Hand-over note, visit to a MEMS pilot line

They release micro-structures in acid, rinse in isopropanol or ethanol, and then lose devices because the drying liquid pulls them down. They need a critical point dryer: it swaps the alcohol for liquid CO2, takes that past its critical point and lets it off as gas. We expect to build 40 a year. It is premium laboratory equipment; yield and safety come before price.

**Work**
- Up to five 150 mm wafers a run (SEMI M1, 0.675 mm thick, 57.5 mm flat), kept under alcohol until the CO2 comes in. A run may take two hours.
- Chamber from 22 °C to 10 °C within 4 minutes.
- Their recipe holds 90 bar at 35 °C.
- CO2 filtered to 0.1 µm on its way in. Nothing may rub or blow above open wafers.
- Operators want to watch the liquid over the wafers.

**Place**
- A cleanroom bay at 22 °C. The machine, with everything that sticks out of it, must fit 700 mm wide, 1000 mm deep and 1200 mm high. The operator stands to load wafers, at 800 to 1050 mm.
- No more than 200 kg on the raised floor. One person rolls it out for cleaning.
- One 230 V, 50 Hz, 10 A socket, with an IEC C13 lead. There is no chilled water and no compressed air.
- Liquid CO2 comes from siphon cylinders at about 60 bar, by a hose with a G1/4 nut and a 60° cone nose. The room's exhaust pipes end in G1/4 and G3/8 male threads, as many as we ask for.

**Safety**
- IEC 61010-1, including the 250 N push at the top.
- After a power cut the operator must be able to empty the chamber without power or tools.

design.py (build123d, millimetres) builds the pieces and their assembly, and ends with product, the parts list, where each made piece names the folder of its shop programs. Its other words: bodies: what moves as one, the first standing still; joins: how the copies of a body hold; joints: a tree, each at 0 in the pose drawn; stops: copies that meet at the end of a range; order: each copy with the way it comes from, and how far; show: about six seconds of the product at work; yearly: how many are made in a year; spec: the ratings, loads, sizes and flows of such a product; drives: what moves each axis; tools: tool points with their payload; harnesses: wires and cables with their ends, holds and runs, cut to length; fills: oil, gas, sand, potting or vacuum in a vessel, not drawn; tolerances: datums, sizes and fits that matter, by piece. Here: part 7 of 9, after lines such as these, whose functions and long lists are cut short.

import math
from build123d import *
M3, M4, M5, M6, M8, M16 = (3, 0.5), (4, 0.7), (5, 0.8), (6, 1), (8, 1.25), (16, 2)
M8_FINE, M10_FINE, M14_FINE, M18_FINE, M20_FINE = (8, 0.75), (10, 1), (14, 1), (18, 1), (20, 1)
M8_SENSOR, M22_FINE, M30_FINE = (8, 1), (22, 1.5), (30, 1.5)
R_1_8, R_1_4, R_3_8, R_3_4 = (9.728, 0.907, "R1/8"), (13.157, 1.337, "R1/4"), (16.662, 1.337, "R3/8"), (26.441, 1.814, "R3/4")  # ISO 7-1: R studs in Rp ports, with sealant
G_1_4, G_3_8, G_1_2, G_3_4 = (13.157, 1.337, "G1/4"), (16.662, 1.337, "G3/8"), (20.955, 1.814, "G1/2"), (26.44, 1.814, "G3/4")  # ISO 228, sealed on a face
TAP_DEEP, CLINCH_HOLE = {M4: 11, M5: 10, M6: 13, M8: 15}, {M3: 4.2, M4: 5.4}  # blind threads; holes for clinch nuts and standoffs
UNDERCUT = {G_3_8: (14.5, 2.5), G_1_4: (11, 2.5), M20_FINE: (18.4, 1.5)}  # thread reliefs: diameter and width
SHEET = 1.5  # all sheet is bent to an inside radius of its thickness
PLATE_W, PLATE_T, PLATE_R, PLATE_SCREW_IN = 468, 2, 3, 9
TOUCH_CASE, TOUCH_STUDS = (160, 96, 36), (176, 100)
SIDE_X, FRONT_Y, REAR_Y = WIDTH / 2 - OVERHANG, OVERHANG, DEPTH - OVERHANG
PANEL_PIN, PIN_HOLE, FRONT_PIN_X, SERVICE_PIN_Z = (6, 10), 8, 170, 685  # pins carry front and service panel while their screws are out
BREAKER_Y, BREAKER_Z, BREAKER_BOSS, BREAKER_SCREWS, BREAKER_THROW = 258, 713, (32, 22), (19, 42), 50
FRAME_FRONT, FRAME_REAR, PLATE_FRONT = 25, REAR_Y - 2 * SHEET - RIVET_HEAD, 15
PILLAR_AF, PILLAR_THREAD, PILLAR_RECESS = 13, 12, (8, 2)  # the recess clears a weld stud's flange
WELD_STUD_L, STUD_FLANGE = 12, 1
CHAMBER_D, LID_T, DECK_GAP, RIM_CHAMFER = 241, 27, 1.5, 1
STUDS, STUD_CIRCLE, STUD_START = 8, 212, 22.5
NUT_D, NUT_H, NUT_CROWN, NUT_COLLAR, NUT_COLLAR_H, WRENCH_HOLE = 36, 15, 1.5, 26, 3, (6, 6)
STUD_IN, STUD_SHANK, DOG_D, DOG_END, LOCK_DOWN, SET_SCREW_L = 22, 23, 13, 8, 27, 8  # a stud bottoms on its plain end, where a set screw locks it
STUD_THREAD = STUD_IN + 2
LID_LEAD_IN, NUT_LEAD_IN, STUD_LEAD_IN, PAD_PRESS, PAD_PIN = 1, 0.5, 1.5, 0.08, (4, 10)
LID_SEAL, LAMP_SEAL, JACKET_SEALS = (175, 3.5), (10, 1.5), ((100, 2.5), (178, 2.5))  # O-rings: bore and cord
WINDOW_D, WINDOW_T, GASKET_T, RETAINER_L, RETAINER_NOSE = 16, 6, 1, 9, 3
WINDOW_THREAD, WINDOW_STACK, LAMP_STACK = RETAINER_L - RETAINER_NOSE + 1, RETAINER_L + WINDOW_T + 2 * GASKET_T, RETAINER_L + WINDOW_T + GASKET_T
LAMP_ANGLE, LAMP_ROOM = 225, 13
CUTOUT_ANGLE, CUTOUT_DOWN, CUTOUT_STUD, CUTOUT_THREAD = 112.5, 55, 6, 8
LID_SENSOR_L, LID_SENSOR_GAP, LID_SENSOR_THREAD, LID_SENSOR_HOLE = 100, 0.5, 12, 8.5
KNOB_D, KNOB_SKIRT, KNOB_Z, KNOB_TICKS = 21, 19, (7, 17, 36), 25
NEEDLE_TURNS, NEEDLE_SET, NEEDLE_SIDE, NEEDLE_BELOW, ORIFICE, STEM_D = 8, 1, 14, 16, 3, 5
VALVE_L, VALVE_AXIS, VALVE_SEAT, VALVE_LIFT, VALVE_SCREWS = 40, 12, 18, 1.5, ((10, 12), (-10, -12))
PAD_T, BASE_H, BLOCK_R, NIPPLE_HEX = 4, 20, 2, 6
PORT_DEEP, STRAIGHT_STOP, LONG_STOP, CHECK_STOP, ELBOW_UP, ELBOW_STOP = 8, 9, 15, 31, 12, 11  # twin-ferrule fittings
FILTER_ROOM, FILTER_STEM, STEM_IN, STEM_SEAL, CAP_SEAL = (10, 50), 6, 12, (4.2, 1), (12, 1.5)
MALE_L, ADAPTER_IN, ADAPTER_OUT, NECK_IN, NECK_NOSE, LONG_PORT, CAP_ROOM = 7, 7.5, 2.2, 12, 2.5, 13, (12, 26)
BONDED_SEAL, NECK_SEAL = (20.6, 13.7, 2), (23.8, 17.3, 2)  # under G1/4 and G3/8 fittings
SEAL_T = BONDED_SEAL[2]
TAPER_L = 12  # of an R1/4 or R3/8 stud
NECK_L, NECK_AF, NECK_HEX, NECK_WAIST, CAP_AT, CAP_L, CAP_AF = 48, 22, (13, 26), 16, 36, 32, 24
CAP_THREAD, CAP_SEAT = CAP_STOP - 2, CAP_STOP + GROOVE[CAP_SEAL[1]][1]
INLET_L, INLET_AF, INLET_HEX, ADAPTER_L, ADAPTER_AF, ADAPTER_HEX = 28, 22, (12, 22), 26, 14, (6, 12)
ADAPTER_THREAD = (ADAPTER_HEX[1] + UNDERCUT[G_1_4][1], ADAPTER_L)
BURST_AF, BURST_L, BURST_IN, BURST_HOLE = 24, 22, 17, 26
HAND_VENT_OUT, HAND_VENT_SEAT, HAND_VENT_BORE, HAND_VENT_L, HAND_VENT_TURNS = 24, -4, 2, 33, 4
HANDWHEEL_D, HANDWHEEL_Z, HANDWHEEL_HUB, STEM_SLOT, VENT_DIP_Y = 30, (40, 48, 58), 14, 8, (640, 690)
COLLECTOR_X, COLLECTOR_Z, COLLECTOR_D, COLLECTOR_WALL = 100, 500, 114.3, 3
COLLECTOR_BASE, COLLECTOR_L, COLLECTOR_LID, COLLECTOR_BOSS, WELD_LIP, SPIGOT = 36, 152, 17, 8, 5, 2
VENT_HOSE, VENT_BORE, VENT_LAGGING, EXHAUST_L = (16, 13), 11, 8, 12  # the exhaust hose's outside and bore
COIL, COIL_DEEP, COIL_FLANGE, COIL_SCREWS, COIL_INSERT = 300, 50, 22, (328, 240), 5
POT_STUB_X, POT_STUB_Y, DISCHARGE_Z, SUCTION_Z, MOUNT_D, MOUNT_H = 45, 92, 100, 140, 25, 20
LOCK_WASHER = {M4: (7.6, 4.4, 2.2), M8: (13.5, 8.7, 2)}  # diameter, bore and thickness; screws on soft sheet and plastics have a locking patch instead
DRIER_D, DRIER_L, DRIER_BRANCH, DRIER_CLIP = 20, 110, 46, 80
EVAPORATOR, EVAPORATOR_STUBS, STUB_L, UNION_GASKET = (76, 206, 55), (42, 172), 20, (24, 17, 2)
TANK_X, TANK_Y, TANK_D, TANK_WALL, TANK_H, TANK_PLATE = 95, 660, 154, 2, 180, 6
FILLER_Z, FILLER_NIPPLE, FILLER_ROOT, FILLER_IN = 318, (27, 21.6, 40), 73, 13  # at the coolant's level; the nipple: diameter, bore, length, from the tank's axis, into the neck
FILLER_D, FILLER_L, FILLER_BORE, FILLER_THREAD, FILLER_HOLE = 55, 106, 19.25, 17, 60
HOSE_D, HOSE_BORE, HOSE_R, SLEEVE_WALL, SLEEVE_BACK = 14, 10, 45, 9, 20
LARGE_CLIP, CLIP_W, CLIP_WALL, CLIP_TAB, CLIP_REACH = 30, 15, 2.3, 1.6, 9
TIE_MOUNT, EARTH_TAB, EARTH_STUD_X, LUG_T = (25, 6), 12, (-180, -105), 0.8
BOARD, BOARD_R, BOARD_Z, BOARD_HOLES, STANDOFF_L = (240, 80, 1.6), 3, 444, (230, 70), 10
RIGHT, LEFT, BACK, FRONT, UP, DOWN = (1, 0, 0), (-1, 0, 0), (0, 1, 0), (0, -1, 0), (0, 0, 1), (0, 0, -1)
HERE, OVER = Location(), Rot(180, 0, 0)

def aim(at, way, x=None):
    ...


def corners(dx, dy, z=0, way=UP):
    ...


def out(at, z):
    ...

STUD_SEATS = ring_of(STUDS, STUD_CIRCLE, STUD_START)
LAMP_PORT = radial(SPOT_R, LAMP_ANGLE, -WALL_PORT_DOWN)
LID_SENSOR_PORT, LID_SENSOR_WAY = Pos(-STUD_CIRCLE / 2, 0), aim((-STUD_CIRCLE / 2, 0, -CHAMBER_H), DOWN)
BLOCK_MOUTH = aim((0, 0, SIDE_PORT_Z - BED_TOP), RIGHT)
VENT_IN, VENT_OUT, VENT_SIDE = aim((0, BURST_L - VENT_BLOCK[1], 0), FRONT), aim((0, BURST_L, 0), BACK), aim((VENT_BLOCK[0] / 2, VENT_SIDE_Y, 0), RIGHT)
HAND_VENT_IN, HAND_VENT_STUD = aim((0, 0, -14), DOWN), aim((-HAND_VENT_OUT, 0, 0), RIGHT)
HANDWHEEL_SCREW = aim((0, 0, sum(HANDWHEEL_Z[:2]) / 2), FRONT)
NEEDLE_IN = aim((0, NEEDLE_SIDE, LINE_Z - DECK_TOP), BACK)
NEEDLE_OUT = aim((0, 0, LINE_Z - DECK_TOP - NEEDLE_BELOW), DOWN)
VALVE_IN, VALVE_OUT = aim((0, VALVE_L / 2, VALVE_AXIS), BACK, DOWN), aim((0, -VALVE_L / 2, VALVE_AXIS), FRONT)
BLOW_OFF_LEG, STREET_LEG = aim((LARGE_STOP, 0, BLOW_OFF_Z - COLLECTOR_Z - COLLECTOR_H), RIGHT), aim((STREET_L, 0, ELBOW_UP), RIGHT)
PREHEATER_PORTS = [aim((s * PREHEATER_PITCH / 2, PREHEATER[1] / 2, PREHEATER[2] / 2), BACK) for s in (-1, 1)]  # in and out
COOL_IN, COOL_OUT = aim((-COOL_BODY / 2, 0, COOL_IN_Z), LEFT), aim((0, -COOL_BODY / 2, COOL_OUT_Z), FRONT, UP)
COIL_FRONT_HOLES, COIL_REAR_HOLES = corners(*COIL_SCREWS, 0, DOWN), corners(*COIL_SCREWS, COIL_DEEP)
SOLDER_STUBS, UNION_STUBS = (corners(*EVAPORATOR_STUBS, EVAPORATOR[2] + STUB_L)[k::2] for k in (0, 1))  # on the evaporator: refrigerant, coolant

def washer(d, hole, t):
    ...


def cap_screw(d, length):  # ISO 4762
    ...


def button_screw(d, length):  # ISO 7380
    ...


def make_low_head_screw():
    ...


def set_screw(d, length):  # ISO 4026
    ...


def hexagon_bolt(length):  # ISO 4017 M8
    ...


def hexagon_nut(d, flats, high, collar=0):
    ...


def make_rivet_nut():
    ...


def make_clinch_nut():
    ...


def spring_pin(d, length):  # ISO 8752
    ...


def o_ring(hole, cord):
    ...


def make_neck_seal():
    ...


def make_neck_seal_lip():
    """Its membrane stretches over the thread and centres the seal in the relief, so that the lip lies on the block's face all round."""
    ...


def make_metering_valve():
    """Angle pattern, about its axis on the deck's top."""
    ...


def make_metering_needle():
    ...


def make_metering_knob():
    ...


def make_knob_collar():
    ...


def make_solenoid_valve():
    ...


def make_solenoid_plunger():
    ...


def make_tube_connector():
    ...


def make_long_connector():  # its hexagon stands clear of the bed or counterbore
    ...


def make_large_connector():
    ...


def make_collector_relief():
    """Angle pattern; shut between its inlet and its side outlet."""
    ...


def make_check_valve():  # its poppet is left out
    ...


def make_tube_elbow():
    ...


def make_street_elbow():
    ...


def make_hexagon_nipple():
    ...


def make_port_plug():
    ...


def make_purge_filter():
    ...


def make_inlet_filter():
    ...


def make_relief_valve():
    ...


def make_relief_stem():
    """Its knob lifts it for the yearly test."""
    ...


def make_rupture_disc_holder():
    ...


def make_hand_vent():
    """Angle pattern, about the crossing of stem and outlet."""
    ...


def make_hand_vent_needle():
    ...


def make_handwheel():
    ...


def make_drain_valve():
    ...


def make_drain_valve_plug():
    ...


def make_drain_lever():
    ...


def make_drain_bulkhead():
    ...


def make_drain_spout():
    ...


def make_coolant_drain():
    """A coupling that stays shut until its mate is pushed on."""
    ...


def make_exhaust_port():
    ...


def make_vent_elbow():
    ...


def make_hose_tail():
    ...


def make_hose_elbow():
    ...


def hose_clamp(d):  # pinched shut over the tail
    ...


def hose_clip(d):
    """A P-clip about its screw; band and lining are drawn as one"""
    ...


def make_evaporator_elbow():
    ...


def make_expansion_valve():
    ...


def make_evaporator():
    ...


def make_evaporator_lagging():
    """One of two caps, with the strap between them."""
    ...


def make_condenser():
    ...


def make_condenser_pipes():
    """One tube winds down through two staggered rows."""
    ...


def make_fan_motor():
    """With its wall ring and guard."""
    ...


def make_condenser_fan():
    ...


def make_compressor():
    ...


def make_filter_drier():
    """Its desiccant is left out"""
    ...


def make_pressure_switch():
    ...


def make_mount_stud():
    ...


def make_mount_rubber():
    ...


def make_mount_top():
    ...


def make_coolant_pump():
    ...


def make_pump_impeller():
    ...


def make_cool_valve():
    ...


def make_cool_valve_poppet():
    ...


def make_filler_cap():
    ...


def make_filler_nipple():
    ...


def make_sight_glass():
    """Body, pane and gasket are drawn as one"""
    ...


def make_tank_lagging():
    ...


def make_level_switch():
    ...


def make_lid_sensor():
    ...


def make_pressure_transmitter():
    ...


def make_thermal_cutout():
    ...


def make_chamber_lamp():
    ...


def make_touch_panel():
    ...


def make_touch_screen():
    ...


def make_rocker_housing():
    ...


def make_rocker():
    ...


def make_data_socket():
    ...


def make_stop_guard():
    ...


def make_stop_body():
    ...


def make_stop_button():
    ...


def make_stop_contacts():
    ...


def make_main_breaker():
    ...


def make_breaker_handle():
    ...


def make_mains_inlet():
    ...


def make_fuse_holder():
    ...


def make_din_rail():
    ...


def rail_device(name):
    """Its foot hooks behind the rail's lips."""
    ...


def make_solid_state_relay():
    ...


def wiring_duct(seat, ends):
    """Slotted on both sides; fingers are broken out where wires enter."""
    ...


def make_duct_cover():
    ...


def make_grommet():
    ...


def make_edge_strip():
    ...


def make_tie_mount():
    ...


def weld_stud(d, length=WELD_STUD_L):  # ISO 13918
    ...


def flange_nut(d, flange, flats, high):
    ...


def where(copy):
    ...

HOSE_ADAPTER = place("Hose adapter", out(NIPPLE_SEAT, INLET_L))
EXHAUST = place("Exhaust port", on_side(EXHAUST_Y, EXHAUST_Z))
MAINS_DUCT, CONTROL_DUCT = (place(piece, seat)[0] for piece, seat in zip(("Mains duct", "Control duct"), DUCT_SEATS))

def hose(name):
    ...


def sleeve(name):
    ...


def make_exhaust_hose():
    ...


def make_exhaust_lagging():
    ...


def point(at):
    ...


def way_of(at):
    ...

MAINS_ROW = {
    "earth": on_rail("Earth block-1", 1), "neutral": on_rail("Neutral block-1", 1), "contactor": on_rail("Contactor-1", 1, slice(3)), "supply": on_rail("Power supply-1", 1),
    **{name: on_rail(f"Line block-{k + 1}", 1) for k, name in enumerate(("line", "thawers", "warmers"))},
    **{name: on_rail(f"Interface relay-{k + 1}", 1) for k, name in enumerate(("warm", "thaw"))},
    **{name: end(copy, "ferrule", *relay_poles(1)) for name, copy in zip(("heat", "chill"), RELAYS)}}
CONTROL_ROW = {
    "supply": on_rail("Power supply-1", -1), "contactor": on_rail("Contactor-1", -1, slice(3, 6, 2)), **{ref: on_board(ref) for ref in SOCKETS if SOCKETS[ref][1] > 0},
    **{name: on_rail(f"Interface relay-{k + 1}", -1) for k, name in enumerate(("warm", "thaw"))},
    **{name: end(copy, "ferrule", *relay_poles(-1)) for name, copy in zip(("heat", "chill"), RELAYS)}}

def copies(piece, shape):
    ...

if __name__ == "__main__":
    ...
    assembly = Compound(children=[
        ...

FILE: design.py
        *copies("Level switch", make_level_switch()),  # Level switch
        *copies("Lid sensor", make_lid_sensor()),  # Lid sensor
        *copies("Sensor nut", hexagon_nut(M8_SENSOR[0], 13, 4)),  # Sensor nut
        *copies("Thermal cut-out", make_thermal_cutout()),  # Thermal cut-out
        *copies("Chamber lamp", make_chamber_lamp()),  # Chamber lamp
        *copies("Pressure transmitter", make_pressure_transmitter()),  # Pressure transmitter
        *copies("Metering valve", make_metering_valve()),  # Metering valve
        *copies("Metering needle", make_metering_needle()),  # Metering needle
        *copies("Metering knob", make_metering_knob()),  # Metering knob
        *copies("Knob collar", make_knob_collar()),  # Knob collar
        *copies("Solenoid valve", make_solenoid_valve()),  # Solenoid valve
        *copies("Solenoid plunger", make_solenoid_plunger()),  # Solenoid plunger
        *copies("Check valve", make_check_valve()),  # Check valve
        *copies("Relief valve", make_relief_valve()),  # Relief valve
        *copies("Relief valve stem", make_relief_stem()),  # Relief valve stem
        *copies("Collector relief valve", make_collector_relief()),  # Collector relief valve
        *copies("Rupture disc holder", make_rupture_disc_holder()),  # Rupture disc holder
        *copies("Hand vent valve", make_hand_vent()),  # Hand vent valve
        *copies("Hand vent needle", make_hand_vent_needle()),  # Hand vent needle
        *copies("Hand vent knob", make_handwheel()),  # Hand vent knob
        *copies("Tube connector", make_tube_connector()),  # Tube connector
        *copies("Long connector", make_long_connector()),  # Long connector
        *copies("Large connector", make_large_connector()),  # Large connector
        *copies("Tube elbow", make_tube_elbow()),  # Tube elbow
        *copies("Street elbow", make_street_elbow()),  # Street elbow
        *copies("Hexagon nipple", make_hexagon_nipple()),  # Hexagon nipple
        *copies("Port plug", make_port_plug()),  # Port plug
        *copies("Purge filter", make_purge_filter()),  # Purge filter
        *copies("Inlet filter", make_inlet_filter()),  # Inlet filter
        *copies("Drain valve", make_drain_valve()),  # Drain valve
        *copies("Drain valve plug", make_drain_valve_plug()),  # Drain valve plug
        *copies("Drain lever", make_drain_lever()),  # Drain lever
        *copies("Drain bulkhead", make_drain_bulkhead()),  # Drain bulkhead
        *copies("Drain spout", make_drain_spout()),  # Drain spout
        *copies("Coolant drain", make_coolant_drain()),  # Coolant drain
        *copies("Exhaust port", make_exhaust_port()),  # Exhaust port
        *copies("Vent elbow", make_vent_elbow()),  # Vent elbow
        *copies("Condenser", make_condenser()),  # Condenser
        *copies("Condenser pipes", make_condenser_pipes()),  # Condenser pipes
        *copies("Fan motor", make_fan_motor()),  # Fan motor
        *copies("Condenser fan", make_condenser_fan()),  # Condenser fan
        *copies("Compressor", make_compressor()),  # Compressor
        *copies("Filter drier", make_filter_drier()),  # Filter drier
        *copies("Pressure switch", make_pressure_switch()),  # Pressure switch
        *copies("Mount stud", make_mount_stud()),  # Mount stud
        *copies("Mount rubber", make_mount_rubber()),  # Mount rubber
        *copies("Mount top", make_mount_top()),  # Mount top
        *copies("Evaporator", make_evaporator()),  # Evaporator
        *copies("Evaporator elbow", make_evaporator_elbow()),  # Evaporator elbow
        *copies("Union gasket", washer(*UNION_GASKET)),  # Union gasket
        *copies("Expansion valve", make_expansion_valve()),  # Expansion valve
        *copies("Coolant pump", make_coolant_pump()),  # Coolant pump
        *copies("Pump impeller", make_pump_impeller()),  # Pump impeller
        *copies("Cool valve", make_cool_valve()),  # Cool valve
        *copies("Cool valve poppet", make_cool_valve_poppet()),  # Cool valve poppet
        *copies("Filler cap", make_filler_cap()),  # Filler cap
        *copies("Filler nipple", make_filler_nipple()),  # Filler nipple
        *copies("Sight glass", make_sight_glass()),  # Sight glass
        *copies("Tank lagging", make_tank_lagging()),  # Tank lagging
        *copies("Hose tail", make_hose_tail()),  # Hose tail
        *copies("Hose elbow", make_hose_elbow()),  # Hose elbow
        *copies("Suction hose", hose("Suction hose")),  # Suction hose
        *copies("Pump hose", hose("Pump hose")),  # Pump hose
        *copies("Cold hose", hose("Cold hose")),  # Cold hose
        *copies("Jacket feed hose", hose("Jacket feed hose")),  # Jacket feed hose
        *copies("Jacket return hose", hose("Jacket return hose")),  # Jacket return hose
        *copies("Tank drain hose", hose("Tank drain hose")),  # Tank drain hose
        *copies("Exhaust hose", make_exhaust_hose()),  # Exhaust hose
        *copies("Exhaust hose lagging", make_exhaust_lagging()),  # Exhaust hose lagging
        *copies("Bleed waste tube lagging", sleeve("Bleed waste tube")),  # Bleed waste tube lagging
        *copies("Purge waste tube lagging", sleeve("Purge waste tube")),  # Purge waste tube lagging
        *copies("Suction line lagging", sleeve("Suction line")),  # Suction line lagging
        *copies("Pump hose lagging", sleeve("Pump hose")),  # Pump hose lagging
        *copies("Cold hose lagging", sleeve("Cold hose")),  # Cold hose lagging
        *copies("Jacket feed hose lagging", sleeve("Jacket feed hose")),  # Jacket feed hose lagging
        *copies("Jacket return hose lagging", sleeve("Jacket return hose")),  # Jacket return hose lagging
        *copies("Evaporator lagging", make_evaporator_lagging()),  # Evaporator lagging
        *copies("Collector lagging", washer(COLLECTOR_D + 2 * SLEEVE_WALL, COLLECTOR_D, COLLECTOR_L)),  # Collector lagging
        *copies("Hose clamp", hose_clamp(HOSE_D)),  # Hose clamp
        *copies("Exhaust clamp", hose_clamp(VENT_HOSE[0])),  # Exhaust clamp
        *copies("Hose clip 20", hose_clip(DRIER_D)),  # Hose clip 20
        *copies("Hose clip 30", hose_clip(LARGE_CLIP)),  # Hose clip 30
        *copies("Touch panel", make_touch_panel()),  # Touch panel
        *copies("Touch screen", make_touch_screen()),  # Touch screen
        *copies("Rocker switch housing", make_rocker_housing()),  # Rocker switch housing
        *copies("Rocker", make_rocker()),  # Rocker
        *copies("Data socket", make_data_socket()),  # Data socket
        *copies("Emergency stop guard", make_stop_guard()),  # Emergency stop guard
        *copies("Emergency stop body", make_stop_body()),  # Emergency stop body
        *copies("Emergency stop button", make_stop_button()),  # Emergency stop button
        *copies("Emergency stop nut", hexagon_nut(M22_FINE[0], 27, 6)),  # Emergency stop nut
        *copies("Emergency stop contacts", make_stop_contacts()),  # Emergency stop contacts
        *copies("Main breaker", make_main_breaker()),  # Main breaker
        *copies("Breaker handle", make_breaker_handle()),  # Breaker handle
        *copies("Mains inlet", make_mains_inlet()),  # Mains inlet
        *copies("Fuse holder 8 A", make_fuse_holder()),  # Fuse holder 8 A
        *copies("Fuse holder 3 A", make_fuse_holder()),  # Fuse holder 3 A
        *copies("DIN rail", make_din_rail()),  # DIN rail
        *copies("Rail end clamp", rail_device("Rail end clamp")),  # Rail end clamp
        *copies("Contactor", rail_device("Contactor")),  # Contactor
        *copies("Power supply", rail_device("Power supply")),  # Power supply
        *copies("Interface relay", rail_device("Interface relay")),  # Interface relay
        *copies("Neutral block", rail_device("Neutral block")),  # Neutral block
        *copies("Line block", rail_device("Line block")),  # Line block
        *copies("Earth block", rail_device("Earth block")),  # Earth block
        *copies("Solid state relay", make_solid_state_relay()),  # Solid state relay
        *copies("Mains duct", wiring_duct(where(MAINS_DUCT), MAINS_ROW)),  # Mains duct
        *copies("Control duct", wiring_duct(where(CONTROL_DUCT), CONTROL_ROW)),  # Control duct
        *copies("Duct cover", make_duct_cover()),  # Duct cover
        *copies("Grommet", make_grommet()),  # Grommet
        *copies("Edge strip", make_edge_strip()),  # Edge strip
        *copies("Tie mount", make_tie_mount()),  # Tie mount
        *copies("Earth stud", weld_stud(4)),  # Earth stud
        *copies("Post stud", weld_stud(6)),  # Post stud
        *copies("Panel pin", weld_stud(*PANEL_PIN)),  # Panel pin
        *copies("Earth nut", flange_nut(4, 10, 7, 4.6)),  # Earth nut
        *copies("Flange nut M6", flange_nut(6, 14.2, 10, 6)),  # Flange nut M6
        *copies("Lid O-ring", o_ring(*LID_SEAL)),  # Lid O-ring
        *copies("Lamp O-ring", o_ring(*LAMP_SEAL)),  # Lamp O-ring
        *copies("Inner jacket O-ring", o_ring(*JACKET_SEALS[0])),  # Inner jacket O-ring
        *copies("Outer jacket O-ring", o_ring(*JACKET_SEALS[1])),  # Outer jacket O-ring
        *copies("Filter cap O-ring", o_ring(*CAP_SEAL)),  # Filter cap O-ring
        *copies("Filter stem O-ring", o_ring(*STEM_SEAL)),  # Filter stem O-ring
        *copies("Bonded seal", washer(*BONDED_SEAL)),  # Bonded seal
        *copies("Neck seal", make_neck_seal()),  # Neck seal
        *copies("Neck seal lip", make_neck_seal_lip()),  # Neck seal lip
        *copies("Rivet nut", make_rivet_nut()),  # Rivet nut
        *copies("Panel nut M14", hexagon_nut(M14_FINE[0], 18, 4)),  # Panel nut M14
        *copies("Panel nut M22", hexagon_nut(M22_FINE[0], 27, 5)),  # Panel nut M22
        *copies("Low head screw M6x12", make_low_head_screw()),  # Low head screw M6x12
        *copies("Grip pin", spring_pin(*PAD_PIN)),  # Grip pin
        *copies("Clinch nut M4", make_clinch_nut()),  # Clinch nut M4
        *copies("Standoff", washer(CLINCH_HOLE[M3], M3[0], STANDOFF_L)),  # Standoff
        *copies("Set screw M3x5", set_screw(3, 5)),  # Set screw M3x5
        *copies("Set screw M5x8", set_screw(5, SET_SCREW_L)),  # Set screw M5x8
        *copies("Washer M4", washer(9, 4.3, 0.8)),  # Washer M4
        *copies("Washer M6", washer(12, 6.4, 1.6)),  # Washer M6
        *copies("Lock washer M4", washer(*LOCK_WASHER[M4])),  # Lock washer M4
        *copies("Lock washer M8", washer(*LOCK_WASHER[M8])),  # Lock washer M8
        *copies("Lock nut M3", hexagon_nut(3, 5.5, 2.4, 1.6)),  # Lock nut M3
        *copies("Outlet nut", hexagon_nut(M20_FINE[0], 30, 10)),  # Outlet nut
        *copies("Nut M4", hexagon_nut(4, 7, 3.2)),  # Nut M4
        *copies("Lock nut M8", hexagon_nut(8, 13, 6.8, 2.4)),  # Lock nut M8
        *copies("Bolt M8x12", hexagon_bolt(12)),  # Bolt M8x12
        *copies("Button screw M3x6", button_screw(3, 6)),  # Button screw M3x6
        *copies("Button screw M3x10", button_screw(3, 10)),  # Button screw M3x10
        *copies("Locking screw M4x6", button_screw(4, 6)),  # Locking screw M4x6
        *copies("Locking screw M5x8", button_screw(5, 8)),  # Locking screw M5x8
        *copies("Locking screw M5x10", button_screw(5, 10)),  # Locking screw M5x10
        *copies("Button screw M4x6", button_screw(4, 6)),  # Button screw M4x6
        *copies("Button screw M4x8", button_screw(4, 8)),  # Button screw M4x8
        *copies("Button screw M4x10", button_screw(4, 10)),  # Button screw M4x10
        *copies("Button screw M4x12", button_screw(4, 12)),  # Button screw M4x12
        *copies("Button screw M5x8", button_screw(5, 8)),  # Button screw M5x8
        *copies("Button screw M5x10", button_screw(5, 10)),  # Button screw M5x10
        *copies("Button screw M5x12", button_screw(5, 12)),  # Button screw M5x12
        *copies("Button screw M6x12", button_screw(6, 12)),  # Button screw M6x12
        *copies("Button screw M6x16", button_screw(6, 16)),  # Button screw M6x16
        *copies("Button screw M6x20", button_screw(6, 20)),  # Button screw M6x20
        *copies("Cap screw M4x35", cap_screw(4, 35)),  # Cap screw M4x35
        *copies("Cap screw M5x12", cap_screw(5, 12)),  # Cap screw M5x12
        *copies("Cap screw M5x16", cap_screw(5, 16)),  # Cap screw M5x16
        *copies("Cap screw M8x50", cap_screw(8, 50)),  # Cap screw M8x50
    ])


# The product

def made(folder, material, finish, *threads):
    return {"folder": folder, "material": material, "finish": finish, **({"threads": list(threads)} if threads else {})}


def bought(name, material, finish, grams, *threads, **words):
    return {"bought": name, "material": material, "finish": finish, "grams": grams, **({"threads": list(threads)} if threads else {}), **words}


def stainless(name):
    return {"bought": name, "material": SS304, "finish": BRIGHT}


def male(thread, z0, z1, at=HERE):
    return {"male": True, "d": thread[0], "pitch": thread[1], "from": point(out(at, z0)), "to": point(out(at, z1))}


def female(thread, z0, z1, at=HERE):
    return {**male(thread, z0, z1, at), "male": False}


def screwed(thread, length):
    return male(thread, -UNDERCUT[thread][1], -length)


def ports(thread, depth, *places):
    return [female(thread, 0, -depth, at) for at in places]


def put(names, way, travel):
    return {"put": names, "from": list(way), "travel": travel}


def fit(names, travel, sign=1):
    """Steps for copies that each come in along their own z."""
    ways = {}
    for copy in names:
        ways.setdefault(tuple(sign * v for v in way_of(where(copy))), []).append(copy)
    return [put(alike, way, travel) for way, alike in ways.items()]


def singly(names, travel):
    return [step for copy in names for step in fit([copy], travel)]


def steer(names, *moves):
    return {"put": names, "path": [list(move) for move in moves]}


def laid(names, how):
    return [{"put": [copy], "in_place": how} for copy in names]


def group(name, first, *steps):
    return {"group": name, "steps": [{"put": first}, *steps]}


def joint(name, kind, at, span=None, on="frame", **words):
    return {"name": name, "type": kind, "on": on, "moves": name, "at": point(at), "axis": way_of(at), **({"range": list(span)} if span else {}), **words}


STEEL, SHEET_STEEL, SS304, SS316L = "mild steel S235", "steel DC01", "stainless steel 304", "stainless steel 316L"
SS17_4 = "stainless steel 17-4PH"  # bought aged to H1150
OFF_WHITE, PALE_GREY, WHITE, BRIGHT = "#d9d5cf paint", "#c6c9d6 paint", "#f1f1f1 paint", "stainless"
CASTOR = "swivel castor with brake, 75 x 25 PU, plate 77 x 67, 75 kg"
METERING = "angle metering valve R1/8, Cv 0.03, 200 bar, PTFE packing, micrometer knob"
SOLENOID = "solenoid valve for liquid CO2, normally closed, spring return, R1/8, 140 bar, 24 V 10 W"
RELIEF_VALVE = "spring relief valve with lifting knob, R1/4 to 1/4 tube, set to 110 bar"
VENT_VALVE = "angle shut-off needle valve, 1/4 tube to R1/4, orifice 2, 200 bar, PTFE packing, -80 C"
CENTRING_SEAL = "self-centring bonded seal G3/8, stainless with an EPDM lip, 400 bar"
PLUG_VALVE = "quarter-turn plug valve for 1/4 tube, panel mount"
FINNED_COIL = "finned condenser coil 300 x 300, two rows, 900 W at 20 K, 32 bar"
AXIAL_FAN = "axial fan 250 with motor, wall ring and guard, 230 V 38 W, 1300 rpm"
MOUNT = "rubber buffer mount 25 x 20 M8, stud and tapped hole"
MAGNET_PUMP = "magnet-drive centrifugal pump with motor, 24 V 20 W, 4800 rpm, 4 l/min at 0.5 bar"
DIVERTER = "three-way solenoid valve for glycol, spring return, R1/4 stud, Rp1/4 ports, 24 V 8 W"
TOUCH = "touch panel 5.7 inch with stainless bezel, 24 V 6 W"
ROCKER_SWITCH = "lit rocker switch 31 x 14, cut-out 28 x 11, 24 V"
STOP = "emergency stop button 22 mm, 40 mm flat head, latching, 2 NC"
MAIN_BREAKER = "panel circuit breaker 2-pole 10 A 250 V"
POST_FOOT = female(M6, PILLAR_RECESS[1], WELD_STUD_L + 2)
LID_LIFT, HOLDER_LIFT, NUT_TURNS = 165, 80, 8
NUTS_FREE = {f"nut {k + 1}": NUT_TURNS * 360 for k in range(STUDS)}
NUTS_OFF = {name: free + 360 * LID_LIFT / M16[1] for name, free in NUTS_FREE.items()}
NEEDLE_OPEN = 360 * (NEEDLE_TURNS - NEEDLE_SET)
PAST_POST = (0, EARTH_TAB, 0)  # a side panel's earth tab goes round the rear post
OFF_FLOOR = (0, PLATE_FRONT - FRONT_Y - SHEET - PANEL_PIN[1] - 1, 0)  # the front panel's pins leave the floor plate
SEAL_FACE = [0, STUD_CIRCLE / 2, 0]  # where lid and body meet, between two studs
CO2_IN, CO2_OUT = point(out(where(HOSE_ADAPTER[0]), 24)), point(where(EXHAUST[0]))

# Circuits
#   CO2 in: inlet filter; fill and slow fill, each with solenoid, needle and check valve; safety manifold; gooseneck; the chamber's swirl port
#   CO2 out: sump, purge filter; purge and bleed, each with solenoid, heated needle and check valve; heated collector; exhaust port. Alcohol leaves by the drain valve.
#     The purge first passes the preheater, which keeps up to 2.7 g/s free of dry ice. Past the needles the gas meets only metal and PTFE.
#   Safety, with no valve or filter toward the chamber: relief valve and rupture disc each have an outlet of their own at the rear.
#     A third, the vent block, takes the collector's relief (1.5 bar) and the hand vent, whose knob lets the chamber down without power or tools.
#   Coolant at -15 C: tank, pump, evaporator, cool valve, then the chamber's five channels or straight back to the tank
#   Refrigerant R513A, which doesn't burn, brazed throughout: compressor, condenser, drier, expansion valve, evaporator
# Supplies and loads
#   230 V 6.6 A, harness Mains: inlet, main breaker
#     3 A fuse: power supply (0.6 A)
#     8 A fuse, contactor (6 A):
#       thermal cut-out, solid state relay 1: chamber heater (3.5 A)
#       solid state relay 2, the compressor's terminal box: fan (0.25 A, Fan cable); high-pressure switch (Pressure switch leads) and compressor (1.45 A)
#       interface relay 1: heaters of bleed needle, purge needle and manifold (0.8 A)
#       interface relay 2: collector heater and purge preheater (3.3 A), which run only while the chamber's heater is off
#   24 V 4.2 A, harness Control: controller board at J1
#     outputs: J3 to J6 four CO2 valves (0.42 A each), J7 contactor (0.23 A), J8 lamp, J9 relays, J11 touch panel (0.25 A),
#       J14 pump (0.83 A, Pump cable), J15 cool valve (0.33 A, Cool valve leads)
#     inputs: J2 stop button, J10 rockers, J12 lid sensor and pressure transmitter, J13 chamber probe, J16 level switch (Level cable), J17 tank probe (Tank probe cable)
#   Earth: frame, tray, power supply, chamber, compressor, fan, preheater, each warmer and each cover have a wire of their own
#   One contact of the stop button drops the contactor, the other cuts the 24 V of valves and pump. Without the lid, a gate keeps both fill valves shut.
product = {
    "name": "Critical point dryer for MEMS wafers",
    "yearly": 40,
    "pieces": {
        "Floor plate": made("floor_plate", STEEL, OFF_WHITE),
        "Bed plate": made("bed_plate", STEEL, OFF_WHITE),
        "Front post": made("front_post", STEEL, OFF_WHITE),
        "Rear post": made("rear_post", STEEL, OFF_WHITE),
        "Side rail": made("side_rail", STEEL, OFF_WHITE),
        "Shelf pad": made("shelf_pad", STEEL, OFF_WHITE),
        "Cross rail": made("cross_rail", STEEL, OFF_WHITE),
        "Duct seal": bought("self-adhesive closed-cell foam tape 15 x 4.5, laid as a frame", "foam", "black rubber", 16),
        "Panel seal": bought("self-adhesive closed-cell foam tape 15 x 4.5, 690 long", "foam", "black rubber", 6),
        "Earth tab": bought("stud-welded earth tab 6.3, steel, copper plated", STEEL, "copper plated steel", 0.8),
        "Aluminium earth tab": bought("stud-welded earth tab 6.3, AlMg3", "aluminium", "aluminium", 0.3),
        "Front panel": made("front_panel", SHEET_STEEL, OFF_WHITE),
        "Left panel": made("left_panel", SHEET_STEEL, OFF_WHITE),
        "Right panel": made("right_panel", SHEET_STEEL, OFF_WHITE),
        "Service panel": made("service_panel", SHEET_STEEL, OFF_WHITE),
        "Mains panel": made("mains_panel", SHEET_STEEL, OFF_WHITE),
        "Shroud top": made("shroud_top", SHEET_STEEL, PALE_GREY),
        "Left cheek": made("left_cheek", SHEET_STEEL, PALE_GREY),
        "Right cheek": made("right_cheek", SHEET_STEEL, PALE_GREY),
        "Shroud bracket": made("shroud_bracket", STEEL, "zinc steel"),
        "Shroud pillar": made("shroud_pillar", "stainless steel 303", BRIGHT, POST_FOOT),
        "Deck post": made("deck_post", "stainless steel 303", BRIGHT, POST_FOOT),
        "Deck plate": made("deck_plate", "aluminium 5052-H32", WHITE),
        "Deck seal": made("deck_seal", "rubber EPDM", "black rubber"),
        "Console plate": made("console_plate", "aluminium 5052-H32", WHITE),
        "Chamber body": made("chamber_body", SS316L, BRIGHT, *ports(M16, STUD_THREAD, *STUD_SEATS), *ports(M8_SENSOR, LID_SENSOR_THREAD, LID_SENSOR_PORT),
                             female(M20_FINE, 0, -LAMP_ROOM, LAMP_PORT), female(M20_FINE, -LAMP_ROOM, -LAMP_ROOM - WINDOW_THREAD, LAMP_PORT)),
        "Stud": made("stud", SS17_4, BRIGHT, male(M16, 0, -STUD_IN), male(M16, STUD_SHANK, LID_T + NUT_H - 1)),
        "Lid": made("lid", SS17_4, BRIGHT, *ports(M20_FINE, WINDOW_THREAD, OVER)),
        "Lid nut": made("lid_nut", "bronze CuAl10", "chrome", female(M16, 0, NUT_H)),  # thread and collar face stay bare: bronze runs dry on studs and lid without galling
        "Lid grip": made("lid_grip", "stainless steel 316", "chrome"),
        "Grip pad": made("grip_pad", "acetal (POM)", "black plastic"),
        "Window retainer": made("window_retainer", SS316L, BRIGHT, male(M20_FINE, 0, RETAINER_NOSE - RETAINER_L)),
        "Window gasket": made("window_gasket", "PTFE", "white plastic"),
        "Window cushion": made("window_cushion", "PEEK", "#b8a888 plastic"),
        "Jacket ring": made("jacket_ring", SS316L, BRIGHT),
        "Chamber spacer": made("chamber_spacer", "phenolic laminate", "brown plastic"),
        "Chamber lagging": made("chamber_lagging", "foam", "black rubber"),
        "Jacket lagging": made("jacket_lagging", "foam", "black rubber"),
        "Lagging bung": made("lagging_bung", "foam", "black rubber"),
        "Wafer holder": made("wafer_holder", "PTFE", "white plastic"),
        "Holder bail": made("holder_bail", "nickel alloy C-22", BRIGHT),
        "Spacer ring": made("spacer_ring", "PTFE", "white plastic"),
        "Filter block": made("filter_block", SS316L, BRIGHT, *ports(G_3_8, LONG_PORT, BLOCK_MOUTH)),
        "Filter neck": made("filter_neck", SS316L, BRIGHT, screwed(G_3_8, NECK_IN), male(M18_FINE, CAP_AT, NECK_L - NECK_NOSE)),
        "Filter cap": made("filter_cap", SS316L, BRIGHT, female(M18_FINE, 0, CAP_THREAD)),
        "Inlet nipple": made("inlet_nipple", SS316L, BRIGHT, screwed(G_3_8, NECK_IN), female(R_1_4, INLET_L, INLET_L + SEAL_T - LONG_PORT)),
        "Hose adapter": made("hose_adapter", "brass C360", "brass", male(R_1_4, ADAPTER_OUT, -ADAPTER_IN), male(G_1_4, *ADAPTER_THREAD)),
        "Safety manifold": made("safety_manifold", SS316L, BRIGHT),
        "Burst outlet": made("burst_outlet", SS316L, BRIGHT, screwed(M20_FINE, BURST_IN), female(G_1_4, BURST_L, BURST_L + SEAL_T - LONG_PORT)),
        "Outlet lug": made("outlet_lug", STEEL, OFF_WHITE),
        "Vent block": made("vent_block", "aluminium 6061-T6", "aluminium", *ports(G_3_8, LONG_PORT, VENT_OUT)),
        "Valve base": made("valve_base", "aluminium 6061-T6", "aluminium"),
        "Valve pad": made("valve_pad", "phenolic laminate", "brown plastic"),
        "Needle saddle": made("needle_saddle", "aluminium 6061-T6", "aluminium"),
        "Sump tube": made("sump_tube", SS316L, BRIGHT),
        "Slow supply tube": made("slow_supply_tube", SS316L, BRIGHT),
        "Slow fill tube": made("slow_fill_tube", SS316L, BRIGHT),
        "Bleed waste tube": made("bleed_waste_tube", SS316L, BRIGHT),
        "Purge waste tube": made("purge_waste_tube", SS316L, BRIGHT),
        "Blow-off tube": made("blow_off_tube", SS316L, BRIGHT),
        "Vent tube": made("vent_tube", SS316L, BRIGHT),
        "Purge feed tube": made("purge_feed_tube", SS316L, BRIGHT),
        "Purge tube": made("purge_tube", SS316L, BRIGHT),
        "Supply tube": made("supply_tube", SS316L, BRIGHT),
        "Bleed tube": made("bleed_tube", SS316L, BRIGHT),
        "Fill tube": made("fill_tube", SS316L, BRIGHT),
        "Relief tube": made("relief_tube", SS316L, BRIGHT),
        "Burst tube": made("burst_tube", SS316L, BRIGHT),
        "Delivery tube": made("delivery_tube", SS316L, BRIGHT),
        "Drain tube": made("drain_tube", SS316L, BRIGHT),
        "Spout tube": made("spout_tube", SS316L, BRIGHT),
        "Collector base": made("collector_base", SS304, BRIGHT),
        "Collector shell": made("collector_shell", SS304, BRIGHT),
        "Collector head": made("collector_head", SS304, BRIGHT),
        "Collector baffle": made("collector_baffle", SS304, BRIGHT),
        "Collector shelf": made("collector_shelf", STEEL, OFF_WHITE),
        "Air duct": made("air_duct", "aluminium 5052-H32", "aluminium"),
        "Condenser cowl": made("condenser_cowl", "aluminium 5052-H32", "aluminium"),
        "Drip tray": made("drip_tray", SS304, BRIGHT),
        "Drip tray end": made("drip_tray_end", SS304, BRIGHT),
        "Evaporator bracket": made("evaporator_bracket", SS304, BRIGHT),
        "Evaporator strap": made("evaporator_strap", SS304, BRIGHT),
        "Discharge line": made("discharge_line", "copper", "copper"),
        "Liquid line": made("liquid_line", "copper", "copper"),
        "Suction line": made("suction_line", "copper", "copper"),
        "Tank floor": made("tank_floor", SS304, BRIGHT),
        "Tank shell": made("tank_shell", SS304, BRIGHT),
        "Tank top": made("tank_top", SS304, BRIGHT),
        "Coolant filler": made("coolant_filler", "acetal (POM)", "black plastic"),
        "Tank leg": made("tank_leg", "stainless steel 303", BRIGHT, POST_FOOT),
        "Hose post": made("hose_post", "stainless steel 303", BRIGHT, POST_FOOT),
        "Electrics tray": made("electrics_tray", "galvanised steel DX51D", "zinc steel"),
        "Breaker hood": made("breaker_hood", "PC V0", "clear"),
        "Controller board": made("controller_board", "FR4", "green plastic"),
        "Castor plate": bought(CASTOR, "zinc steel", "zinc steel", 153),
        "Castor fork": bought(CASTOR, "zinc steel", "zinc steel", 232),
        "Castor wheel": bought(CASTOR, "rubber", "grey", 87),
        "Castor pedal": bought(CASTOR, "zinc steel", "black lacquer", 39),
        "Window": bought("sapphire window 16 x 6", "glass", "clear", 5),
        "Wafer": bought("silicon wafer 150 mm", "silicon", "#50566a paint", 28, prop=True),
        "Chamber heater": bought("sealed etched-foil silicone heater 37 x 725 with sponge backing, 230 V 800 W, with thermostat 60 C", "rubber silicone", "#b5482f rubber", 130),
        "Purge preheater": bought("in-line CO2 heater, 316L coil cast in aluminium, Rp1/8, 200 bar, 230 V 500 W, with thermostat 60 C, thermal fuse and earth lead",
                                  "aluminium", "aluminium", 1050, *ports(R_1_8, PORT_DEEP, *PREHEATER_PORTS)),
        "Warming heater": bought("self-limiting screw-in cartridge heater 6 x 30, M10x1, 230 V 25 W, with earth lead", SS304, BRIGHT, 12, male(M10_FINE, 0, -7)),
        "Needle heater": bought("self-limiting screw-in cartridge heater 8 x 40, M10x1, 230 V 80 W, potted, with earth lead", SS304, BRIGHT, 18, male(M10_FINE, 0, -7)),
        "Collector heater": bought("self-limiting screw-in cartridge heater 10 x 80, M14x1, 230 V 250 W, potted, with earth lead", SS304, BRIGHT, 40, male(M14_FINE, 0, -7)),
        "Temperature probe": bought("immersion temperature probe J, welded sheath 3 x 43, G1/4, 250 bar, cable", SS316L, BRIGHT, 50, male(G_1_4, 0, -12)),
        "Tank probe": bought("temperature probe J, 4.8 x 150, M10x1, cable, 400 C", SS304, BRIGHT, 38, male(M10_FINE, 0, -10)),
        "Level switch": bought("optical level switch 8 x 80, M10x1, 24 V, cable", SS304, BRIGHT, 40, male(M10_FINE, 0, -10)),
        "Lid sensor": bought("inductive sensor M8x1 x 100, flush, 1.5 mm, PNP 24 V, cable", SS316L, BRIGHT, 30, male(M8_SENSOR, 0, 8 - LID_SENSOR_L)),
        "Sensor nut": bought("thin nut M8x1", SS304, BRIGHT, 3, female(M8_SENSOR, 0, 4)),
        "Thermal cut-out": bought("sealed hand-reset thermal cut-out, bimetal disc, 70 C, 10 A, IP67, M4 stud, leads", "brass", "brass", 16, male(M4, 0, -CUTOUT_STUD)),
        "Chamber lamp": bought("screw-in LED spot lamp M20x1, 24 V 1 W", "aluminium", "aluminium", 25, male(M20_FINE, 0, -10)),
        "Pressure transmitter": bought("pressure transmitter G1/4, 0 to 250 bar, 4-20 mA, M12", SS316L, BRIGHT, 64, male(G_1_4, 0, -12)),
        "Metering valve": bought(METERING, SS316L, BRIGHT, 190, female(M8_FINE, 24, -2), male(M14_FINE, 6, -PLATE_T), *ports(R_1_8, PORT_DEEP, NEEDLE_IN, NEEDLE_OUT)),
        "Metering needle": bought(METERING, SS316L, BRIGHT, 20, male(M8_FINE, 2, 18)),
        "Metering knob": bought("micrometer knob 21 mm for a 5 mm stem", "aluminium", "#17191c paint", 17, female(M3, STEM_D / 2, KNOB_D / 2, aim((0, 0, 30), BACK))),
        "Knob collar": bought("round panel nut M14x1, 18 x 6", SS304, "#55524f paint", 4, female(M14_FINE, 0, 6)),
        "Solenoid valve": bought(SOLENOID, SS316L, BRIGHT, 380, *ports(R_1_8, PORT_DEEP, VALVE_IN, VALVE_OUT), *[female(M4, 0, 8, Pos(*at)) for at in VALVE_SCREWS]),
        "Solenoid plunger": bought(SOLENOID, "stainless steel 430", BRIGHT, 16),
        "Check valve": bought("check valve R1/8 to 1/4 tube, 200 bar, PTFE seat, -80 C", SS316L, BRIGHT, 58, male(R_1_8, 0, -MALE_L)),
        "Relief valve": bought(RELIEF_VALVE, SS316L, BRIGHT, 190, male(R_1_4, SEAL_T, SEAL_T - TAPER_L)),
        "Relief valve stem": bought(RELIEF_VALVE, SS316L, BRIGHT, 45),
        "Collector relief valve": bought("angle relief valve for cold gas, PTFE seat, orifice 10.5, R3/8 to 1/2 tube, set to 1.5 bar", SS316L, BRIGHT, 250, male(R_3_8, SEAL_T, -PORT_DEEP)),

        "Rupture disc holder": bought("holder with nickel rupture disc 128 bar, R1/4 to 1/4 tube", SS316L, BRIGHT, 120, male(R_1_4, SEAL_T, SEAL_T - TAPER_L)),
        "Hand vent valve": bought(VENT_VALVE, SS316L, BRIGHT, 120, female(M8_FINE, HAND_VENT_L, 14), male(R_1_4, SEAL_T, SEAL_T - TAPER_L, HAND_VENT_STUD)),
        "Hand vent needle": bought(VENT_VALVE, SS316L, BRIGHT, 11, male(M8_FINE, 16, 28)),
        "Hand vent knob": bought("fluted knob 30 mm for a 5 mm stem", "aluminium", "#a82a1e paint", 18, female(M3, STEM_D / 2, HANDWHEEL_HUB / 2, HANDWHEEL_SCREW)),
        "Tube connector": bought("twin-ferrule connector R1/8 to 1/4 tube", SS316L, BRIGHT, 24, male(R_1_8, 0, -MALE_L)),
        "Long connector": bought("long twin-ferrule connector R1/8 to 1/4 tube", SS316L, BRIGHT, 30, male(R_1_8, 0, -MALE_L)),
        "Large connector": bought("twin-ferrule connector R3/8 to 1/2 tube", SS316L, BRIGHT, 85, male(R_3_8, SEAL_T, SEAL_T - TAPER_L)),
        "Tube elbow": bought("twin-ferrule elbow R1/8 to 1/4 tube", SS316L, BRIGHT, 40, male(R_1_8, 0, -MALE_L)),
        "Street elbow": bought("street elbow R1/8 to Rp1/8, 400 bar", SS316L, BRIGHT, 70, male(R_1_8, 0, -MALE_L), *ports(R_1_8, PORT_DEEP, STREET_LEG)),
        "Hexagon nipple": bought("hexagon nipple R1/8", SS316L, BRIGHT, 12, male(R_1_8, 0, -MALE_L), male(R_1_8, NIPPLE_HEX, NIPPLE_HEX + MALE_L)),
        "Port plug": bought("hexagon plug R1/8", SS316L, BRIGHT, 14, male(R_1_8, 0, -MALE_L)),
        "Purge filter": bought("sintered filter element on a stem, 0.5 um", SS316L, BRIGHT, 18),
        "Inlet filter": bought("sintered filter element on a stem, 0.08 um", SS316L, BRIGHT, 7),
        "Drain valve": bought(PLUG_VALVE, SS316L, BRIGHT, 110, male(M14_FINE, 5, -SHEET)),
        "Drain valve plug": bought(PLUG_VALVE, SS316L, BRIGHT, 15),
        "Drain lever": bought("wing lever for a 6 mm stem", "PA6-GF30", "black plastic", 9, female(M3, 3, 8.5, aim((0, 0, 9), FRONT))),
        "Drain bulkhead": bought("bulkhead elbow M14x1 to 1/4 tube", SS316L, BRIGHT, 80, male(M14_FINE, 13, -SHEET)),
        "Drain spout": bought("swivel elbow M14x1 with a tail for 6 mm hose", SS316L, BRIGHT, 52, female(M14_FINE, 7, 13)),
        "Coolant drain": bought("self-closing bulkhead coupling M14x1, hose 10", SS304, BRIGHT, 28, male(M14_FINE, 0, -10)),
        "Exhaust port": bought("bulkhead M22x1.5, G3/8 port, tail 13, black anodised", "aluminium", "#17191c paint", 16, male(M22_FINE, 0, -EXHAUST_L), female(G_3_8, 2.5, -PORT_DEEP)),
        "Vent elbow": bought("hose elbow R3/8, hose 13", SS316L, BRIGHT, 65, male(R_3_8, SEAL_T, -PORT_DEEP)),
        "Condenser": bought(FINNED_COIL, "aluminium", "aluminium", 1400, *ports(M5, COIL_INSERT, *COIL_FRONT_HOLES, *COIL_REAR_HOLES)),
        "Condenser pipes": bought(FINNED_COIL, "copper", "copper", 1050),
        "Fan motor": bought(AXIAL_FAN, "zinc steel", "black lacquer", 1750),
        "Condenser fan": bought(AXIAL_FAN, "aluminium", "aluminium", 170),
        "Compressor": bought("hermetic compressor R513A, 230 V 295 W, cooling 550 W at -10 C, with starter and overload protector", STEEL, "black steel", 9000),
        "Filter drier": bought("spun copper filter drier 20 x 110 with a service branch, 1/4 tube", "copper", "copper", 42),
        "Pressure switch": bought("sealed high-pressure switch R513A, opens at 18 bar, 250 V 6 A, 1/4 solder stub, leads", "brass", "brass", 35),
        "Mount stud": bought(MOUNT, "zinc steel", "zinc steel", 15, male(M8, 0, -18)),
        "Mount rubber": bought(MOUNT, "rubber NR", "black rubber", 8),
        "Mount top": bought(MOUNT, "zinc steel", "zinc steel", 12, female(M8, MOUNT_H, 8)),
        "Evaporator": bought("brazed plate heat exchanger 76 x 206, 20 plates, solder 3/8 and G3/4", "stainless steel 316", BRIGHT, 1700, *[male(G_3_4, 4 - STUB_L, 0, at) for at in UNION_STUBS]),
        "Evaporator elbow": bought("union elbow G3/4, hose 10", "brass", "brass", 85, female(G_3_4, 0, -12)),
        "Union gasket": bought("flat gasket for a G3/4 union, 24 x 17 x 2, filled PTFE", "PTFE", "white plastic", 1),
        "Expansion valve": bought("automatic expansion valve R513A, solder 1/4 and 3/8", "brass", "brass", 160),
        "Coolant pump": bought(MAGNET_PUMP, "PPS-GF40", "black plastic", 620),
        "Pump impeller": bought(MAGNET_PUMP, "PPS-GF40", "white plastic", 30),
        "Cool valve": bought(DIVERTER, "brass", "brass", 520, male(R_1_4, SEAL_T, -TANK_PLATE), *ports(R_1_4, PORT_DEEP, COOL_IN, COOL_OUT)),
        "Cool valve poppet": bought(DIVERTER, "stainless steel 430", BRIGHT, 17),
        "Filler cap": bought("vented filler cap M30x1.5", "PP", "black plastic", 14, male(M30_FINE, 0, -TANK_PLATE)),
        "Filler nipple": bought("weld nipple R3/4 x 40", SS304, BRIGHT, 60, male(R_3_4, FILLER_NIPPLE[2] - FILLER_THREAD, FILLER_NIPPLE[2])),
        "Sight glass": bought("level sight glass G1/2 with gasket, clear polyamide", "PA12", "clear", 5, male(G_1_2, 0, -PORT_DEEP)),
        "Tank lagging": bought("slit closed-cell foam sleeve 154 x 10", "foam", "black rubber", 55),
        "Hose tail": bought("push-on hose tail G1/4, hose 10", "brass", "brass", 22, male(G_1_4, SEAL_T, -TANK_PLATE)),
        "Hose elbow": bought("push-on hose elbow R1/4, hose 10", "brass", "brass", 50, male(R_1_4, SEAL_T, -TANK_PLATE)),
        "Suction hose": bought("push-on EPDM hose 10 x 14, suction", "rubber EPDM", "black rubber", 7, tube=HOSE_D),
        "Pump hose": bought("push-on EPDM hose 10 x 14, pump", "rubber EPDM", "black rubber", 40, tube=HOSE_D),
        "Cold hose": bought("push-on EPDM hose 10 x 14, cold", "rubber EPDM", "black rubber", 30, tube=HOSE_D),
        "Jacket feed hose": bought("push-on EPDM hose 10 x 14, jacket feed", "rubber EPDM", "black rubber", 75, tube=HOSE_D),
        "Jacket return hose": bought("push-on EPDM hose 10 x 14, jacket return", "rubber EPDM", "black rubber", 75, tube=HOSE_D),
        "Tank drain hose": bought("push-on EPDM hose 10 x 14, tank drain", "rubber EPDM", "black rubber", 37, tube=HOSE_D),
        "Exhaust hose": bought("convoluted antistatic PTFE hose 13 x 16 with cuffs, -200 to 260 C, 5 bar", "PTFE", "black plastic", 80, flexible=True),
        "Exhaust hose lagging": bought("closed-cell foam tube 16 x 8, exhaust", "foam", "black rubber", 24),
        "Bleed waste tube lagging": bought("slit closed-cell foam tube 6 x 9, bleed waste", "foam", "black rubber", 3),
        "Purge waste tube lagging": bought("slit closed-cell foam tube 6 x 9, purge waste", "foam", "black rubber", 3),
        "Suction line lagging": bought("slit closed-cell foam tube 10 x 9, suction line", "foam", "black rubber", 11),
        "Pump hose lagging": bought("closed-cell foam tube 14 x 9, pump", "foam", "black rubber", 15),
        "Cold hose lagging": bought("closed-cell foam tube 14 x 9, cold", "foam", "black rubber", 11),
        "Jacket feed hose lagging": bought("closed-cell foam tube 14 x 9, jacket feed", "foam", "black rubber", 25),
        "Jacket return hose lagging": bought("closed-cell foam tube 14 x 9, jacket return", "foam", "black rubber", 31),
        "Evaporator lagging": bought("foam half jacket for a plate heat exchanger 76 x 206", "foam", "black rubber", 8),
        "Collector lagging": bought("closed-cell foam sleeve 114 x 9", "foam", "black rubber", 33),
        "Hose clamp": bought("stepless ear clamp 15.7 x 7", SS304, BRIGHT, 2, flexible=True),
        "Exhaust clamp": bought("stepless ear clamp 17.5 x 7", SS304, BRIGHT, 2, flexible=True),
        "Hose clip 20": bought("cushioned loop clamp for 20 mm tube, M6", "zinc steel", "zinc steel", 12),
        "Hose clip 30": bought("cushioned loop clamp for 30 to 32 mm hose, M6", "zinc steel", "zinc steel", 17),
        "Touch panel": bought(TOUCH, SS304, "#a9a8a4 paint", 650, *[male(M4, 0, -10, at) for at in corners(*TOUCH_STUDS)]),
        "Touch screen": bought(TOUCH, "glass", "#b5dcec plastic", 30),
        "Rocker switch housing": bought(ROCKER_SWITCH, "PA6", "black plastic", 5),
        "Rocker": bought(ROCKER_SWITCH, "PC", "#d8382c plastic", 1),
        "Data socket": bought("snap-in USB panel socket", "PA6", "black plastic", 8),
        "Emergency stop guard": bought("guard ring 78 x 68 for a 22 mm emergency stop", "PA6", "#f9b624 plastic", 38),
        "Emergency stop body": bought(STOP, "PA6", "black plastic", 14, male(M22_FINE, -0.5, -15)),
        "Emergency stop button": bought(STOP, "PA6", "#a82a1e plastic", 14),
        "Emergency stop nut": bought(STOP, "PA6", "grey plastic", 4, female(M22_FINE, 0, 6)),
        "Emergency stop contacts": bought(STOP, "PA6", "grey plastic", 28),
        "Main breaker": bought(MAIN_BREAKER, "PBT-GF30 V0", "black plastic", 130, *ports(M3, 8 - SHEET, *corners(*BREAKER_SCREWS, -SHEET))),
        "Breaker handle": bought(MAIN_BREAKER, "PBT-GF30 V0", "white plastic", 6),
        "Mains inlet": bought("IEC appliance inlet C14, 10 A, screwed, 6.3 mm tabs", "PA6 V0", "black plastic", 12),
        "Fuse holder 8 A": bought("panel fuse holder with fuse T 8 A 250 V", "PBT-GF30 V0", "black plastic", 9, male(M14_FINE, 0, -10)),
        "Fuse holder 3 A": bought("panel fuse holder with fuse T 3 A 250 V", "PBT-GF30 V0", "black plastic", 9, male(M14_FINE, 0, -10)),
        "DIN rail": bought("top-hat rail EN 60715 35 x 7.5", "zinc steel", "zinc steel", 100),
        "Rail end clamp": bought("rail end clip", "PA6", "grey plastic", 8),
        "Contactor": bought("contactor 3-pole 25 A, coil 24 V DC", "PA6-GF30 V0", "light grey plastic", 254),
        "Power supply": bought("rail power supply 24 V 4.2 A 100 W", "PA6-GF30 V0", "light grey plastic", 340),
        "Interface relay": bought("interface relay 24 V 6 A", "PA6-GF30 V0", "light grey plastic", 29),
        "Neutral block": bought("rail distribution block, 20 x 2.5 mm2 in common, 24 A", "PA6-GF30 V0", "blue plastic", 38),
        "Line block": bought("rail distribution block, 12 x 2.5 mm2 in common, 24 A", "PA6-GF30 V0", "light grey plastic", 24),
        "Earth block": bought("rail earth terminal block, 20 x 2.5 mm2, bonded to the rail", "PA6-GF30 V0", "green plastic", 40),
        "Solid state relay": bought("solid state relay 25 A 230 V, input 24 V, with finger cover", "PBT-GF30 V0", "black plastic", 100),
        "Mains duct": bought("slotted wiring duct 25 x 80, 350 long, upper", "PVC", "grey plastic", 75),
        "Control duct": bought("slotted wiring duct 25 x 80, 350 long, lower", "PVC", "grey plastic", 70),
        "Duct cover": bought("wiring duct cover 25, 350 long", "PVC", "grey plastic", 22, flexible=True),
        "Grommet": bought("rubber grommet for a 25 mm hole, 25 x 19, 2 mm panel", "rubber", "black rubber", 3, flexible=True),
        "Edge strip": bought("rubber U edging for 5 mm plate, 800 long", "rubber EPDM", "black rubber", 17),
        "Tie mount": bought("self-adhesive cable tie mount 25 x 25", "PA6", "white plastic", 2),
        "Earth stud": bought("weld stud M4 x 12, ISO 13918 PT, steel 4.8, copper plated", STEEL, "copper plated steel", 1, male(M4, STUD_FLANGE, WELD_STUD_L)),
        "Post stud": bought("weld stud M6 x 12, ISO 13918 PT, steel 4.8, copper plated", STEEL, "copper plated steel", 2.3, male(M6, 2, WELD_STUD_L)),
        "Panel pin": bought("weld pin 6 x 10, ISO 13918 UT, steel 4.8, copper plated", STEEL, "copper plated steel", 2.3),
        "Earth nut": bought("serrated flange nut M4, class 8, zinc plated", "zinc steel", "zinc steel", 1.5, female(M4, 0, 4.6)),
        "Flange nut M6": bought("serrated flange nut M6, class 8, zinc plated", "zinc steel", "zinc steel", 3.5, female(M6, 0, 6)),
        "Lid O-ring": {"bought": "ORING 175x3.5", "material": "rubber EPDM"},  # 90 Shore A, resistant to rapid gas decompression, like all rings in the CO2
        "Lamp O-ring": {"bought": "ORING 10x1.5", "material": "rubber EPDM"},
        "Inner jacket O-ring": {"bought": "ORING 100x2.5", "material": "rubber EPDM"},
        "Outer jacket O-ring": {"bought": "ORING 178x2.5", "material": "rubber EPDM"},
        "Filter cap O-ring": {"bought": "ORING 12x1.5", "material": "rubber EPDM"},
        "Filter stem O-ring": {"bought": "ORING 4.2x1", "material": "rubber EPDM"},
        "Bonded seal": bought("bonded seal G1/4, stainless with an EPDM lip, 400 bar", SS316L, BRIGHT, 2.5),
        "Neck seal": bought(CENTRING_SEAL, SS316L, BRIGHT, 2.9),
        "Neck seal lip": bought(CENTRING_SEAL, "rubber EPDM", "black rubber", 0.1, flexible=True),
        "Rivet nut": bought("blind rivet nut M6, flat head, sheet 0.5-3, steel", "zinc steel", "zinc steel", 4.3, female(M6, -7.5, -14)),
        "Panel nut M14": bought("panel nut M14x1", SS304, BRIGHT, 4, female(M14_FINE, 0, 4)),
        "Panel nut M22": bought("panel nut M22x1.5", SS304, BRIGHT, 10, female(M22_FINE, 0, 5)),
        "Low head screw M6x12": bought("extra-low head socket screw M6 x 12", SS304, BRIGHT, 3, male(M6, 0, -12)),
        "Grip pin": bought("slotted spring pin ISO 8752 4 x 10, stainless", "stainless spring steel 301", BRIGHT, 0.6),
        "Clinch nut M4": {"bought": "CLINCH M4"},
        "Standoff": {"bought": "STANDOFF M3x10"},
        "Set screw M3x5": stainless("ISO4026 M3x5"),
        "Set screw M5x8": stainless("ISO4026 M5x8"),
        "Washer M4": stainless("ISO7089 M4"),
        "Washer M6": stainless("ISO7089 M6"),
        "Lock washer M4": bought("wedge lock washer pair M4", SS316L, BRIGHT, 0.4),
        "Lock washer M8": bought("wedge lock washer pair M8", SS316L, BRIGHT, 1.3),
        "Locking screw M4x6": bought("button head socket screw M4 x 6, A2, with nylon locking patch", SS304, BRIGHT, 1.1, male(M4, 0, -6)),
        "Locking screw M5x8": bought("button head socket screw M5 x 8, A2, with nylon locking patch", SS304, BRIGHT, 2.1, male(M5, 0, -8)),
        "Locking screw M5x10": bought("button head socket screw M5 x 10, A2, with nylon locking patch", SS304, BRIGHT, 2.4, male(M5, 0, -10)),
        "Lock nut M3": {"bought": "ISO10511 M3"},
        "Outlet nut": {"bought": "ISO4035 M20x1"},
